Hello,

We sell spares for vacuum grippers online, mostly to small automation shops, and we need a bellows suction cup for robot grippers. We expect to sell about 50,000 a year, as cups wear out and are replaced.

Our customers lift sheet metal with a film of mineral oil on it, glass, coated panels and cartons. They work indoors, at 5 to 50 °C, from stacks that vary in height and slope. At 60 kPa below atmosphere, one cup has to carry 4.3 kg while the robot accelerates upwards at 1 g, which makes 85 N. We want a factor of 2 between that load and the theoretical holding force, and 4 on the still weight for work that is swung. The cup should draw its load up by at least 25 mm, and seal on faces that slope up to 15 degrees.

It must push by hand onto the nipple our customers already own. The stem is 8.5 mm in diameter and 13 mm long. Above it is a hexagon, 17 mm across flats, and below it a head that needs a round space 15 mm across and 5 mm deep. Cups sit side by side, so each must stay inside a 75 mm circle in use. It may reach no more than 65 mm below the hexagon, and weigh no more than 60 g.

Orders go out in padded bags that get squashed in the post. The cup must come back to shape and seal afterwards. Most returns in our present range are cups that leak on a flat plate, so please give the sealing edge particular care.

We understand that you machine metal and plastics, mould rubber and thermoplastics and print prototypes in-house, and that you have suppliers for springs, sheet metal, castings, fittings and finishing.

Regards

## Design

**How wide, and how many folds**

The load fixes the diameter. 85 N with a factor of 2 asks for 170 N in theory, and at 0.06 N/mm² that is 2,830 mm², a circle of 60 mm. A 50 mm circle would give only 118 N. I make the lip 62 mm outside with a flat sealing land 0.7 mm wide, so the mouth inside the land is 60.6 mm. The still weight of 4.3 kg is 42 N, a quarter of the 170 N, so the same circle covers swung work.

The 25 mm of lift fixes the folds. I take a pitch of 20 mm, with crests 20 and 40 mm above the sealing edge. The arched lip counts as the last half fold, which makes two and a half. The free height is 55 mm. Drawn shut, the stack at 20 mm radius is 15 mm of roof and boss, 1.8 of support bead, flanks of 1.7, 1.9 and 2.1, 2.5 of lip and 1 of cleat, together about 26 mm. That leaves a stroke of 29 mm. One fold fewer would shorten the cup by 20 mm free but only about 4 shut, and the stroke would fall to some 13 mm. One fold more makes it 75 mm tall, over the 65 allowed, and adds about 12 cm³ of rubber, which at 1.2 g/cm³ takes it past 60 g.

On a 15 degree slope one side of the lip must rise 62 × sin 15 = 16 mm more than the other. The stroke covers that.

**Rubber that can stand oil**

Natural rubber resists tearing well but swells in mineral oil. Silicone tears easily and can leave traces that spoil later painting. Nitrile suits the oil and the temperature, so the cup is black NBR of 60 Shore A. I consider a metal insert in the boss and reject it: the nipple's head has to pass through the bore, which only works if the bore stretches. The cup is therefore one piece of rubber, with nothing rigid inside to bend or come loose in a squashed parcel.

**Where it bends and where it must not**

The outside air that shuts the folds also tries to crush them into lobes. So I put the flexing in the flanks and waists and make the crests into hoops. The waist walls are 1.5 mm above and about 2.2 below. The flanks run from 1.6 to 2.3 mm, thickening towards the crests because the inside slopes more steeply than the outside. The crests are 3.9 and 4.8 mm thick radially.

The thinnest ring is the upper waist, between radii of 14.25 and 15.75 mm. Its area is 141 mm², so 85 N puts at most 0.6 MPa on it on average. Bending adds to that; I estimate a peak of 1.9 MPa, still to be tested.

Can the cup keep its load drawn up? A bellows pulls on roughly its mean diameter, here (54 + 28.5) / 2 = 41 mm, which gives 79 N at 60 kPa. The folds' own spring takes an estimated 17 N near the end of the stroke. About 60 N remains, against 42 N of still weight. At the 85 N peak it is not enough, and the folds open. I come back to that below.

The lip is arched and tapers from just under 3 mm at its root to about 1.8 near the edge, so that the edge follows the work while the root carries the load.

A smooth lip slides on oil: at a friction of 0.2 it holds 34 N sideways, against a payload of 42 N. So sixteen radial cleats, 1 mm high and 1.5 wide, stand under the lip to bite through the film. They end 5 mm inside the sealing land, which leaves the edge free to bend down to the work, and air passes between them. Grooves in the core form them, open along the axis, so they add no undercut.

**Under the roof**

The nipple sets the middle. The bore is 8 mm on an 8.5 mm stem, a stretch of 6 percent, and it seals without an O-ring. It is 13 mm long and opens into a recess of 15 by 5 mm, whose shoulder rests on the nipple's head. Bore and recess together reach 18 mm below the seat, but the roof's underside is only 15 mm down. A hub 3 mm high and 20 mm across its end makes up the difference. The boss is 21.5 mm across, enough for the hexagon's corners at 19.6 mm.

When the upper fold shuts it comes to rest on a half-round bead, 40 mm across. A full ring there would trap the air outside it, so twelve vents 3 mm wide part it into arcs. Above the roof's underside alone they open about 100 mm² at the bead, twice the area of the bore.

**Getting the rubber off its core**

The folds are undercut along the axis, inside and out. Outside, two mould halves that part in a plane through the axis solve it. Inside, a core of segments would spare the rubber a hard stretch but would leave flash lines across the sealing edge and the waists, and leaks are exactly what comes back to this customer. So the core is one piece, and the cup is stripped off it. The core also forms the rim. The outer seam, 0.3 mm wide and 0.1 high, starts 2 mm up, clear of the 1.6 mm rim.

Stripping is the hard part. The core's lobe of 54.2 mm has to pass a waist of 28.5, a stretch of 90 percent. I specify a compound that resists tearing and stretches 200 percent while hot. Our shop strips undercuts this deep only from mouldings whose walls average under 3 mm. The thick rubber that I can spare is the wedge between the sloping roof and its flat underside, about 6 mm at mid radius. I therefore let the vents run deep. They are 13 mm long, and their floors rise with the roof from 0.8 mm deep at the outer end to about 5.5 at the hub, leaving a skin of about 3.2 mm, thicker only where the roof blends into the boss, between full ribs. By my estimate that brings the average just under 3, and the flanks and crests keep their thickness. That is too close to count as met: the average has to be worked out from the model's volume and surface before a mould is cut.

I choose transfer moulding, eight cups at a time. In compression moulding the closing plates squeeze the charge past the core and can push it aside, which a 1.5 mm waist wall cannot afford. In transfer the plates are shut before the rubber flows. 50,000 cups are 6,250 heats; at about ten minutes each that is 1,040 press hours a year, of about 2,000 in single-shift work, so one press is enough and a faster injection process isn't needed. The gate sits on the top seat, on the seam, and is trimmed to the seam's height.

**Fitting**

There is nothing to assemble. The user wets the nipple's head with soapy water, supports the hub from inside and pushes the nipple in until its head enters the recess. A worn cup is pulled off and replaced. Valve, hose and vacuum switch belong to the gripper.

**Against the brief**

- Holding force: met in theory, 170 N against 85 N and against 42 N still weight. I estimate that the lip really lets go at about 108 N, only 1.3 times the rated load. So 85 N is a limit, not a load for every cycle; to be tested. The brief wants it on every lift, and that is missed. The lip must grow as far as the 75 mm circle allows, and be proven over repeated lifts. At 66 mm it would already take 2 × (33 × cos 15 + 20 × sin 15) = 74 mm on a slope, before any sideways give, and by area the 108 N would rise only to about 123 N. So the lip's arch and thickness have to be worked out along with its width. Sideways grip depends on friction: at 0.2 on oily sheet it is 34 N, less than the payload's weight, so oily work at full payload must not be turned upright. The cleats must bite through the oil; at a factor of 2 they need a friction of 0.5, to be tested. They may mark coated panels, which the brief includes, so marks must be ruled out on samples too. Cartons let air through, so the vacuum that a gripper reaches on them is to be tested, and so is the grip on glass.
- Lift of 25 mm: about 27 mm by estimate with 4.3 kg hanging still, to be tested. Missed at the 1 g peak: the folds open and the work drops by an estimated 34 mm. Users who need the lift throughout must accelerate gently. Holding it there takes 85 + 17 = 102 N, so the folds' mean diameter must grow to about 49 mm, which gives 113 N. On the way shut the cup then reaches about 65.5 + 8 = 73.5 mm across, so spring, stroke, mass and width have to be worked out again.
- Slope of 15 degrees: met on geometry; sealing to be tested.
- Height: 55.1 mm free, over the seam. At the 85 N peak the open folds stretch it to an estimated 62 mm, inside 65 on level work; to be tested. Missed at that peak on a 15 degree slope, where the low side of the lip hangs about 7 mm lower. Folds that stay shut cure this too, as even the free height gives only 55 + 7 = 62 mm.
- 75 mm circle: 62.2 mm free. It widens to an estimated 65.5 on the way shut. On a 15 degree slope, tilting about a point 20 mm above the edge, the lip reaches 31 × cos 15 + 20 × sin 15 = 35 mm from the axis, a 70 mm circle. Sideways give adds to that, so it is to be tested.
- Mass: met as drawn. 41.8 cm³ gives 45 g at a density of 1.08 g/cm³ and 50 g at 1.2. That leaves 10 g for the wider lip, the wider folds and the stiffer lower fold, whose mass is still to be worked out.
- Nipple: the sizes fit; push-on force and pull-out to be tested.
- Oil and temperature: suited to nitrile; the chosen compound to be tested.
- Squashed parcels: recovery to be tested. Nitrile also ages in light and ozone, so it ships in an opaque bag.
- Leaks: no seam crosses the edge; sealing is to be tested, on every cup, on a flat plate before packing.
- Volume: met on press hours, provided the average wall is shown to be under 3 mm and the first mould proves the 90 percent strip.

Two weak spots remain in use. On work that cannot rise, the lower fold may buckle into lobes from about 40 to 50 kPa, so the robot should push the cup well down first. That is below the 60 kPa in use, so it stays open: the lower fold's crest and flanks must be made stiffer, and worked out together with the wider folds, which buckle sooner, and the average wall. And while the shut waists touch, the lower pocket is cut off from the air, so a quick release needs a puff of air from the gripper. Whether the customers' grippers can give one is still to be asked of the buyer.

The model that follows doesn't have the wider lip, the wider folds or the stiffer lower fold yet. All three hold up its release, and so do the tests of the cleats, because without them a load could fall.

design.py (build123d, millimetres) builds the pieces and their assembly, and ends with product, the parts list, where each made piece names the folder of its shop programs. Its other words: bodies: what moves as one, the first standing still; springs: their two ends; order: each copy with the way it comes from, and how far; show: about six seconds of the product at work; part_of: the larger machine; limbs: a latch, tab or flap that bends as part of its piece; yearly: how many are made in a year; spec: the ratings, loads, sizes and flows of such a product; tools: tool points with their payload.

FILE: design.py
"""Bellows suction cup: one moulding in 60 Shore A nitrile with two and a half folds, standing free on its lip."""

from math import degrees, pi, radians, tan

from build123d import *


# Main sizes
HEIGHT = 55
LIP_D = 62
WAIST_D = 29
BOSS_D = 21.5

# Seat for the PCG series' plug-in nipple, a part of the host: its 8.5 stem seals in the bore, its head bears in the recess
BORE_D, BORE_LENGTH = 8, 13
RECESS_D, RECESS_DEPTH = 15, 5
LEAD_IN = 0.3  # chamfer at the mouths of bore and recess

# Folds, outside; slopes are degrees from level
FOLD_PITCH = 20
CREST_D, CREST_R = LIP_D, 3
VALLEY_R = 1.1
FLANK_SLOPE, LOWEST_FLANK_SLOPE = 26, 27.5

# Folds, inside: the thin flanks and waists flex, the thick crests are hoops that stiffen the folds against the vacuum
UPPER_WAIST_D, WAIST_R = 28.5, 2.8
LOWER_POCKET_R, UPPER_POCKET_R = 2.8, 1
INNER_SLOPE, UPPER_INNER_SLOPE = 29.5, 27.5  # steeper than outside, so that each flank thickens from its waist to its crest

# Roof and boss
ROOF_SLOPE = 20.5
BOSS_TAPER, BOSS_HEIGHT = 7, 5.5  # degrees from the axis, and height over the roof
BOSS_BLEND_R, BOSS_EDGE_R = 7, 0.5

# Under the roof: the hub surrounds the nipple's head, and the upper fold comes to rest on the bead
HUB_D, HUB_TAPER, HUB_BLEND_R = 20, 20, 2
BEAD_D, BEAD_R = 40, 1.8

# Vents part the bead into arcs, and keep the upper pocket open to the bore while the fold lies on it
VENT_COUNT, VENT_LENGTH, VENT_WIDTH = 12, 13, 3
VENT_CIRCLE_D = 38
# The folds strip off the core only from a moulding whose walls average under 3, so the vents' floors rise with the roof and core it out between full ribs
VENT_DEPTH, VENT_FLOOR_R = 0.8, 0.5  # depth at the outer end

# Lip: arched, thick at its root and thin at the sealing edge
RIM_HEIGHT = 1.6
SEAL_LAND = 0.7
LIP_HEIGHT = 9.8  # where its back meets the lowest flank
LIP_TOP_R, LIP_UNDER_R = 50, 50
LIP_DEPTH, LIP_ROOT_R = 7, 2.5

# Cleats under the lip bite through oil on the work; they end well inside the sealing edge, so that it can still bend down
CLEAT_COUNT, CLEAT_WIDTH, CLEAT_HEIGHT = 16, 1.5, 1
CLEAT_START, CLEAT_END = 0.2, 0.65  # shares of the way along the lip's underside, from its root to the edge

# Trimmed mould seam, on both sides in the plane y = 0; it starts above the rim, clear of the sealing edge
SEAM_WIDTH, SEAM_HEIGHT, SEAM_START = 0.3, 0.1, 2

# Trimmed gate, on the seam where it crosses the seat on the +x side; it stands no higher than the seam
GATE_X, GATE_LENGTH, GATE_WIDTH = 8, 3, 1.2

# Heights over the sealing edge
LOWER_CREST_Z = FOLD_PITCH
UPPER_WAIST_Z = LOWER_CREST_Z + FOLD_PITCH / 2
UPPER_CREST_Z = LOWER_CREST_Z + FOLD_PITCH
SHOULDER_Z = HEIGHT - BORE_LENGTH
HUB_Z = SHOULDER_Z - RECESS_DEPTH

# Working figures
STROKE = 29  # under vacuum, with the folds lying on each other
TILT = 25  # degrees each way between seat and lip, with one side shut and the other free
SETTLE = 15  # degrees of that tilt on a usual sloping face
VACUUM_KPA, SEALED_D = 60, 60  # the usual vacuum, and the cup's nominal size
LEVEL_FACTOR, MOVING_FACTOR = 2, 4  # safety factors: a slow level lift, and work that the arm swings or turns upright
HOLD_NEWTONS = round(VACUUM_KPA / 1000 * pi * SEALED_D**2 / 4)  # 170 N in theory
RATED_NEWTONS = HOLD_NEWTONS / LEVEL_FACTOR  # 85 N
PAYLOAD_KG = round(HOLD_NEWTONS / MOVING_FACTOR / 9.81, 1)  # 4.3 kg, which reaches the rated load at 1 g of acceleration


def at_height(start, angle, z):
    """Where a flank that leaves start at that angle reaches the height z."""
    return Vector(start.X + (z - start.Y) / tan(radians(angle)), z)


def at_diameter(start, angle, d):
    """Where a flank that leaves start at that angle reaches the diameter d."""
    return Vector(d / 2, start.Y + (d / 2 - start.X) * tan(radians(angle)))


def outer_section():
    """Half section of the outside: rim, lip, two folds, roof and boss."""
    with BuildSketch() as section:
        with BuildLine():
            nose = CREST_D / 2 - CREST_R
            lower_crest = CenterArc((nose, LOWER_CREST_Z), CREST_R, LOWEST_FLANK_SLOPE - 90, 180 - LOWEST_FLANK_SLOPE - FLANK_SLOPE)
            upper_crest = CenterArc((nose, UPPER_CREST_Z), CREST_R, FLANK_SLOPE - 90, 180 - FLANK_SLOPE - ROOF_SLOPE)
            lower_valley = at_height(lower_crest @ 0, LOWEST_FLANK_SLOPE, LIP_HEIGHT)
            upper_valley = at_height(upper_crest @ 0, FLANK_SLOPE, UPPER_WAIST_Z)
            boss_edge = Vector(BOSS_D / 2, HEIGHT)
            boss_foot = at_height(boss_edge, 90 + BOSS_TAPER, HEIGHT - BOSS_HEIGHT)
            rim = (LIP_D / 2, RIM_HEIGHT)
            RadiusArc(lower_valley, rim, LIP_TOP_R)
            Line(lower_valley, lower_crest @ 0)
            Polyline(lower_crest @ 1, upper_valley, upper_crest @ 0)
            Polyline(upper_crest @ 1, boss_foot, boss_edge, (0, HEIGHT), (0, 0), (LIP_D / 2, 0), rim)
        make_face()
        blends = [(lower_valley, VALLEY_R), (upper_valley, VALLEY_R), (boss_foot, BOSS_BLEND_R), (boss_edge, BOSS_EDGE_R)]
        for corner, radius in blends:
            fillet(section.vertices().sort_by_distance(corner)[0], radius)
    return section.sketch


def inner_section():
    """Half section of the air's way: mouth, both folds, the room under the roof, recess and bore."""
    with BuildSketch() as section:
        with BuildLine():
            upper_waist = CenterArc((UPPER_WAIST_D / 2 + WAIST_R, UPPER_WAIST_Z), WAIST_R, 90 + UPPER_INNER_SLOPE, 180 - UPPER_INNER_SLOPE - INNER_SLOPE)
            upper_pocket = at_height(upper_waist @ 0, UPPER_INNER_SLOPE, UPPER_CREST_Z)
            lower_pocket = at_height(upper_waist @ 1, -INNER_SLOPE, LOWER_CREST_Z)
            lower_waist = at_diameter(lower_pocket, INNER_SLOPE, WAIST_D)
            lip_root = Vector(WAIST_D / 2, LIP_DEPTH)
            hub_end = Vector(HUB_D / 2, HUB_Z)
            hub_root = at_height(hub_end, 90 - HUB_TAPER, UPPER_CREST_Z)
            seal = (LIP_D / 2 - SEAL_LAND, 0)
            # Lip and folds
            RadiusArc(lip_root, seal, LIP_UNDER_R)
            Polyline(lip_root, lower_waist, lower_pocket, upper_waist @ 1)
            Polyline(upper_waist @ 0, upper_pocket, hub_root, hub_end)
            # Recess and bore, with their lead-ins
            recess, bore = RECESS_D / 2, BORE_D / 2
            Polyline(hub_end, (recess + LEAD_IN, HUB_Z), (recess, HUB_Z + LEAD_IN), (recess, SHOULDER_Z), (bore, SHOULDER_Z))
            mouth = (bore + LEAD_IN + SEAM_HEIGHT, HEIGHT + SEAM_HEIGHT)
            Polyline((bore, SHOULDER_Z), (bore, HEIGHT - LEAD_IN), mouth, (0, HEIGHT + SEAM_HEIGHT), (0, 0), seal)
        make_face()
        blends = [(lip_root, LIP_ROOT_R), (lower_waist, WAIST_R), (lower_pocket, LOWER_POCKET_R), (upper_pocket, UPPER_POCKET_R), (hub_root, HUB_BLEND_R)]
        for corner, radius in blends:
            fillet(section.vertices().sort_by_distance(corner)[0], radius)
        # Support bead
        with Locations((BEAD_D / 2, UPPER_CREST_Z)):
            Circle(BEAD_R, mode=Mode.SUBTRACT)
    return section.sketch


def vent_room():
    """One vent on the +x side, from under the bead up to a floor that runs parallel to the roof."""
    floor = Plane(Location(((VENT_CIRCLE_D + VENT_LENGTH) / 2, 0, UPPER_CREST_Z + VENT_DEPTH), (0, ROOF_SLOPE, 0)))
    with BuildPart() as vent:
        with BuildSketch(Plane.XY.offset(UPPER_CREST_Z - BEAD_R - 0.1)):
            with Locations((VENT_CIRCLE_D / 2, 0)):
                SlotOverall(VENT_LENGTH, VENT_WIDTH)
        extrude(amount=HEIGHT - UPPER_CREST_Z)
        split(bisect_by=floor, keep=Keep.BOTTOM)
        fillet(vent.faces().sort_by(Axis.Z)[-1].edges(), VENT_FLOOR_R)
    return vent.part


def lip_cleat():
    """One cleat on the +x side; its upper half lies within the lip."""
    with BuildSketch() as section:
        with BuildLine():
            underside = RadiusArc((WAIST_D / 2, LIP_DEPTH), (LIP_D / 2 - SEAL_LAND, 0), LIP_UNDER_R, mode=Mode.PRIVATE)
            inner, outer = underside @ CLEAT_START, underside @ CLEAT_END
            rise = Vector(0, CLEAT_HEIGHT)
            Polyline(inner - rise, outer - rise, outer + rise, inner + rise, close=True)
        make_face()
    with BuildPart() as cleat:
        with BuildSketch(Plane.XZ):
            add(section.sketch)
        extrude(amount=CLEAT_WIDTH / 2, both=True)
    return cleat.part


def make_bellows_cup():
    outside, inside, vent, cleat = outer_section(), inner_section(), vent_room(), lip_cleat()
    with BuildPart() as cup:
        # Body
        with BuildSketch(Plane.XZ):
            add(outside)
        revolve(axis=Axis.Z)
        # Mould seam
        with BuildSketch(Plane.XZ):
            add(outside)
            offset(amount=SEAM_HEIGHT)
            with Locations((0, SEAM_START)):
                Rectangle(LIP_D, HEIGHT, align=Align.MIN, mode=Mode.INTERSECT)
            mirror(about=Plane.YZ)
        extrude(amount=SEAM_WIDTH / 2, both=True)
        # Gate mark
        with BuildSketch(Plane.XY.offset(HEIGHT)):
            with Locations((GATE_X, 0)):
                SlotOverall(GATE_LENGTH, GATE_WIDTH)
        extrude(amount=SEAM_HEIGHT)
        # Air's way
        with BuildSketch(Plane.XZ):
            add(inside)
        revolve(axis=Axis.Z, mode=Mode.SUBTRACT)
        # Vents
        with PolarLocations(0, VENT_COUNT, start_angle=180 / VENT_COUNT):
            add(vent, mode=Mode.SUBTRACT)
        # Cleats
        with PolarLocations(0, CLEAT_COUNT, start_angle=180 / CLEAT_COUNT):
            add(cleat)
    return cup.part


if __name__ == "__main__":
    bellows_cup = make_bellows_cup()
    assembly = Compound(children=[
        Location((0, 0, 0)) * bellows_cup,  # Bellows cup-1
    ])

CUP, ROOF, LIP = "Bellows cup-1", "Bellows cup-roof", "Bellows cup-lip"
FOLDS_TOP = HUB_Z - 1
STROKE_ARC_R = 1500
SHUT = degrees(STROKE / STROKE_ARC_R)

# No motor, board or cable: the only supply is the host's vacuum, through the nipple in the bore.
product = {
    "name": "Bellows suction cup",
    "yearly": 50000,
    "part_of": "robot's vacuum gripper",
    "pieces": {"Bellows cup": {"folder": "bellows_cup", "material": "rubber NBR", "finish": "black rubber"}},
    "bodies": {"folds": [CUP]},
    "limbs": [
        {"name": ROOF, "of": CUP, "box": [[-LIP_D, -LIP_D, FOLDS_TOP], [LIP_D, LIP_D, HEIGHT + 1]],
         "at": [0, 0, LOWER_CREST_Z], "axis": [0, 1, 0], "range": [-TILT, TILT]},
        {"name": LIP, "of": CUP, "box": [[-LIP_D, -LIP_D, -1], [LIP_D, LIP_D, RIM_HEIGHT]],
         "at": [-STROKE_ARC_R, 0, STROKE / 2], "axis": [0, -1, 0], "range": [0, SHUT]},
    ],
    # The rubber's own spring opens the cup again; as drawn it is free, with no preload
    "springs": [{"copy": CUP, "from": [LIP, [0, 0, RIM_HEIGHT]], "to": [ROOF, [0, 0, FOLDS_TOP]]}],
    "tools": [{"on": CUP, "at": [0, 0, 0], "payload_kg": PAYLOAD_KG}],
    "order": [{"put": [CUP]}],
    "show": [
        {"move": {ROOF: SETTLE}, "seconds": 1.1},
        {"move": {ROOF: -SETTLE}, "seconds": 1.3},
        {"move": {ROOF: 0}, "seconds": 0.6},
        {"move": {LIP: SHUT}, "seconds": 1.2},
        {"move": {LIP: SHUT}, "seconds": 0.8},
        {"move": {LIP: 0}, "seconds": 1},
    ],
    "spec": {
        "size": [LIP_D, LIP_D, HEIGHT],
        "grams": 45,
        "loads": [{"on": CUP, "newtons": RATED_NEWTONS, "way": [0, 0, -1], "at": [0, 0, 0]}],
        # The air's way stays open through the waists; the lower pocket is cut off while they touch, and the host's release pulse parts them
        "flows": [{"of": "air", "bar": -VACUUM_KPA / 100, "in": [0, 0, 1], "out": [0, 0, HEIGHT - 1], "bore": 6}],
    },
}
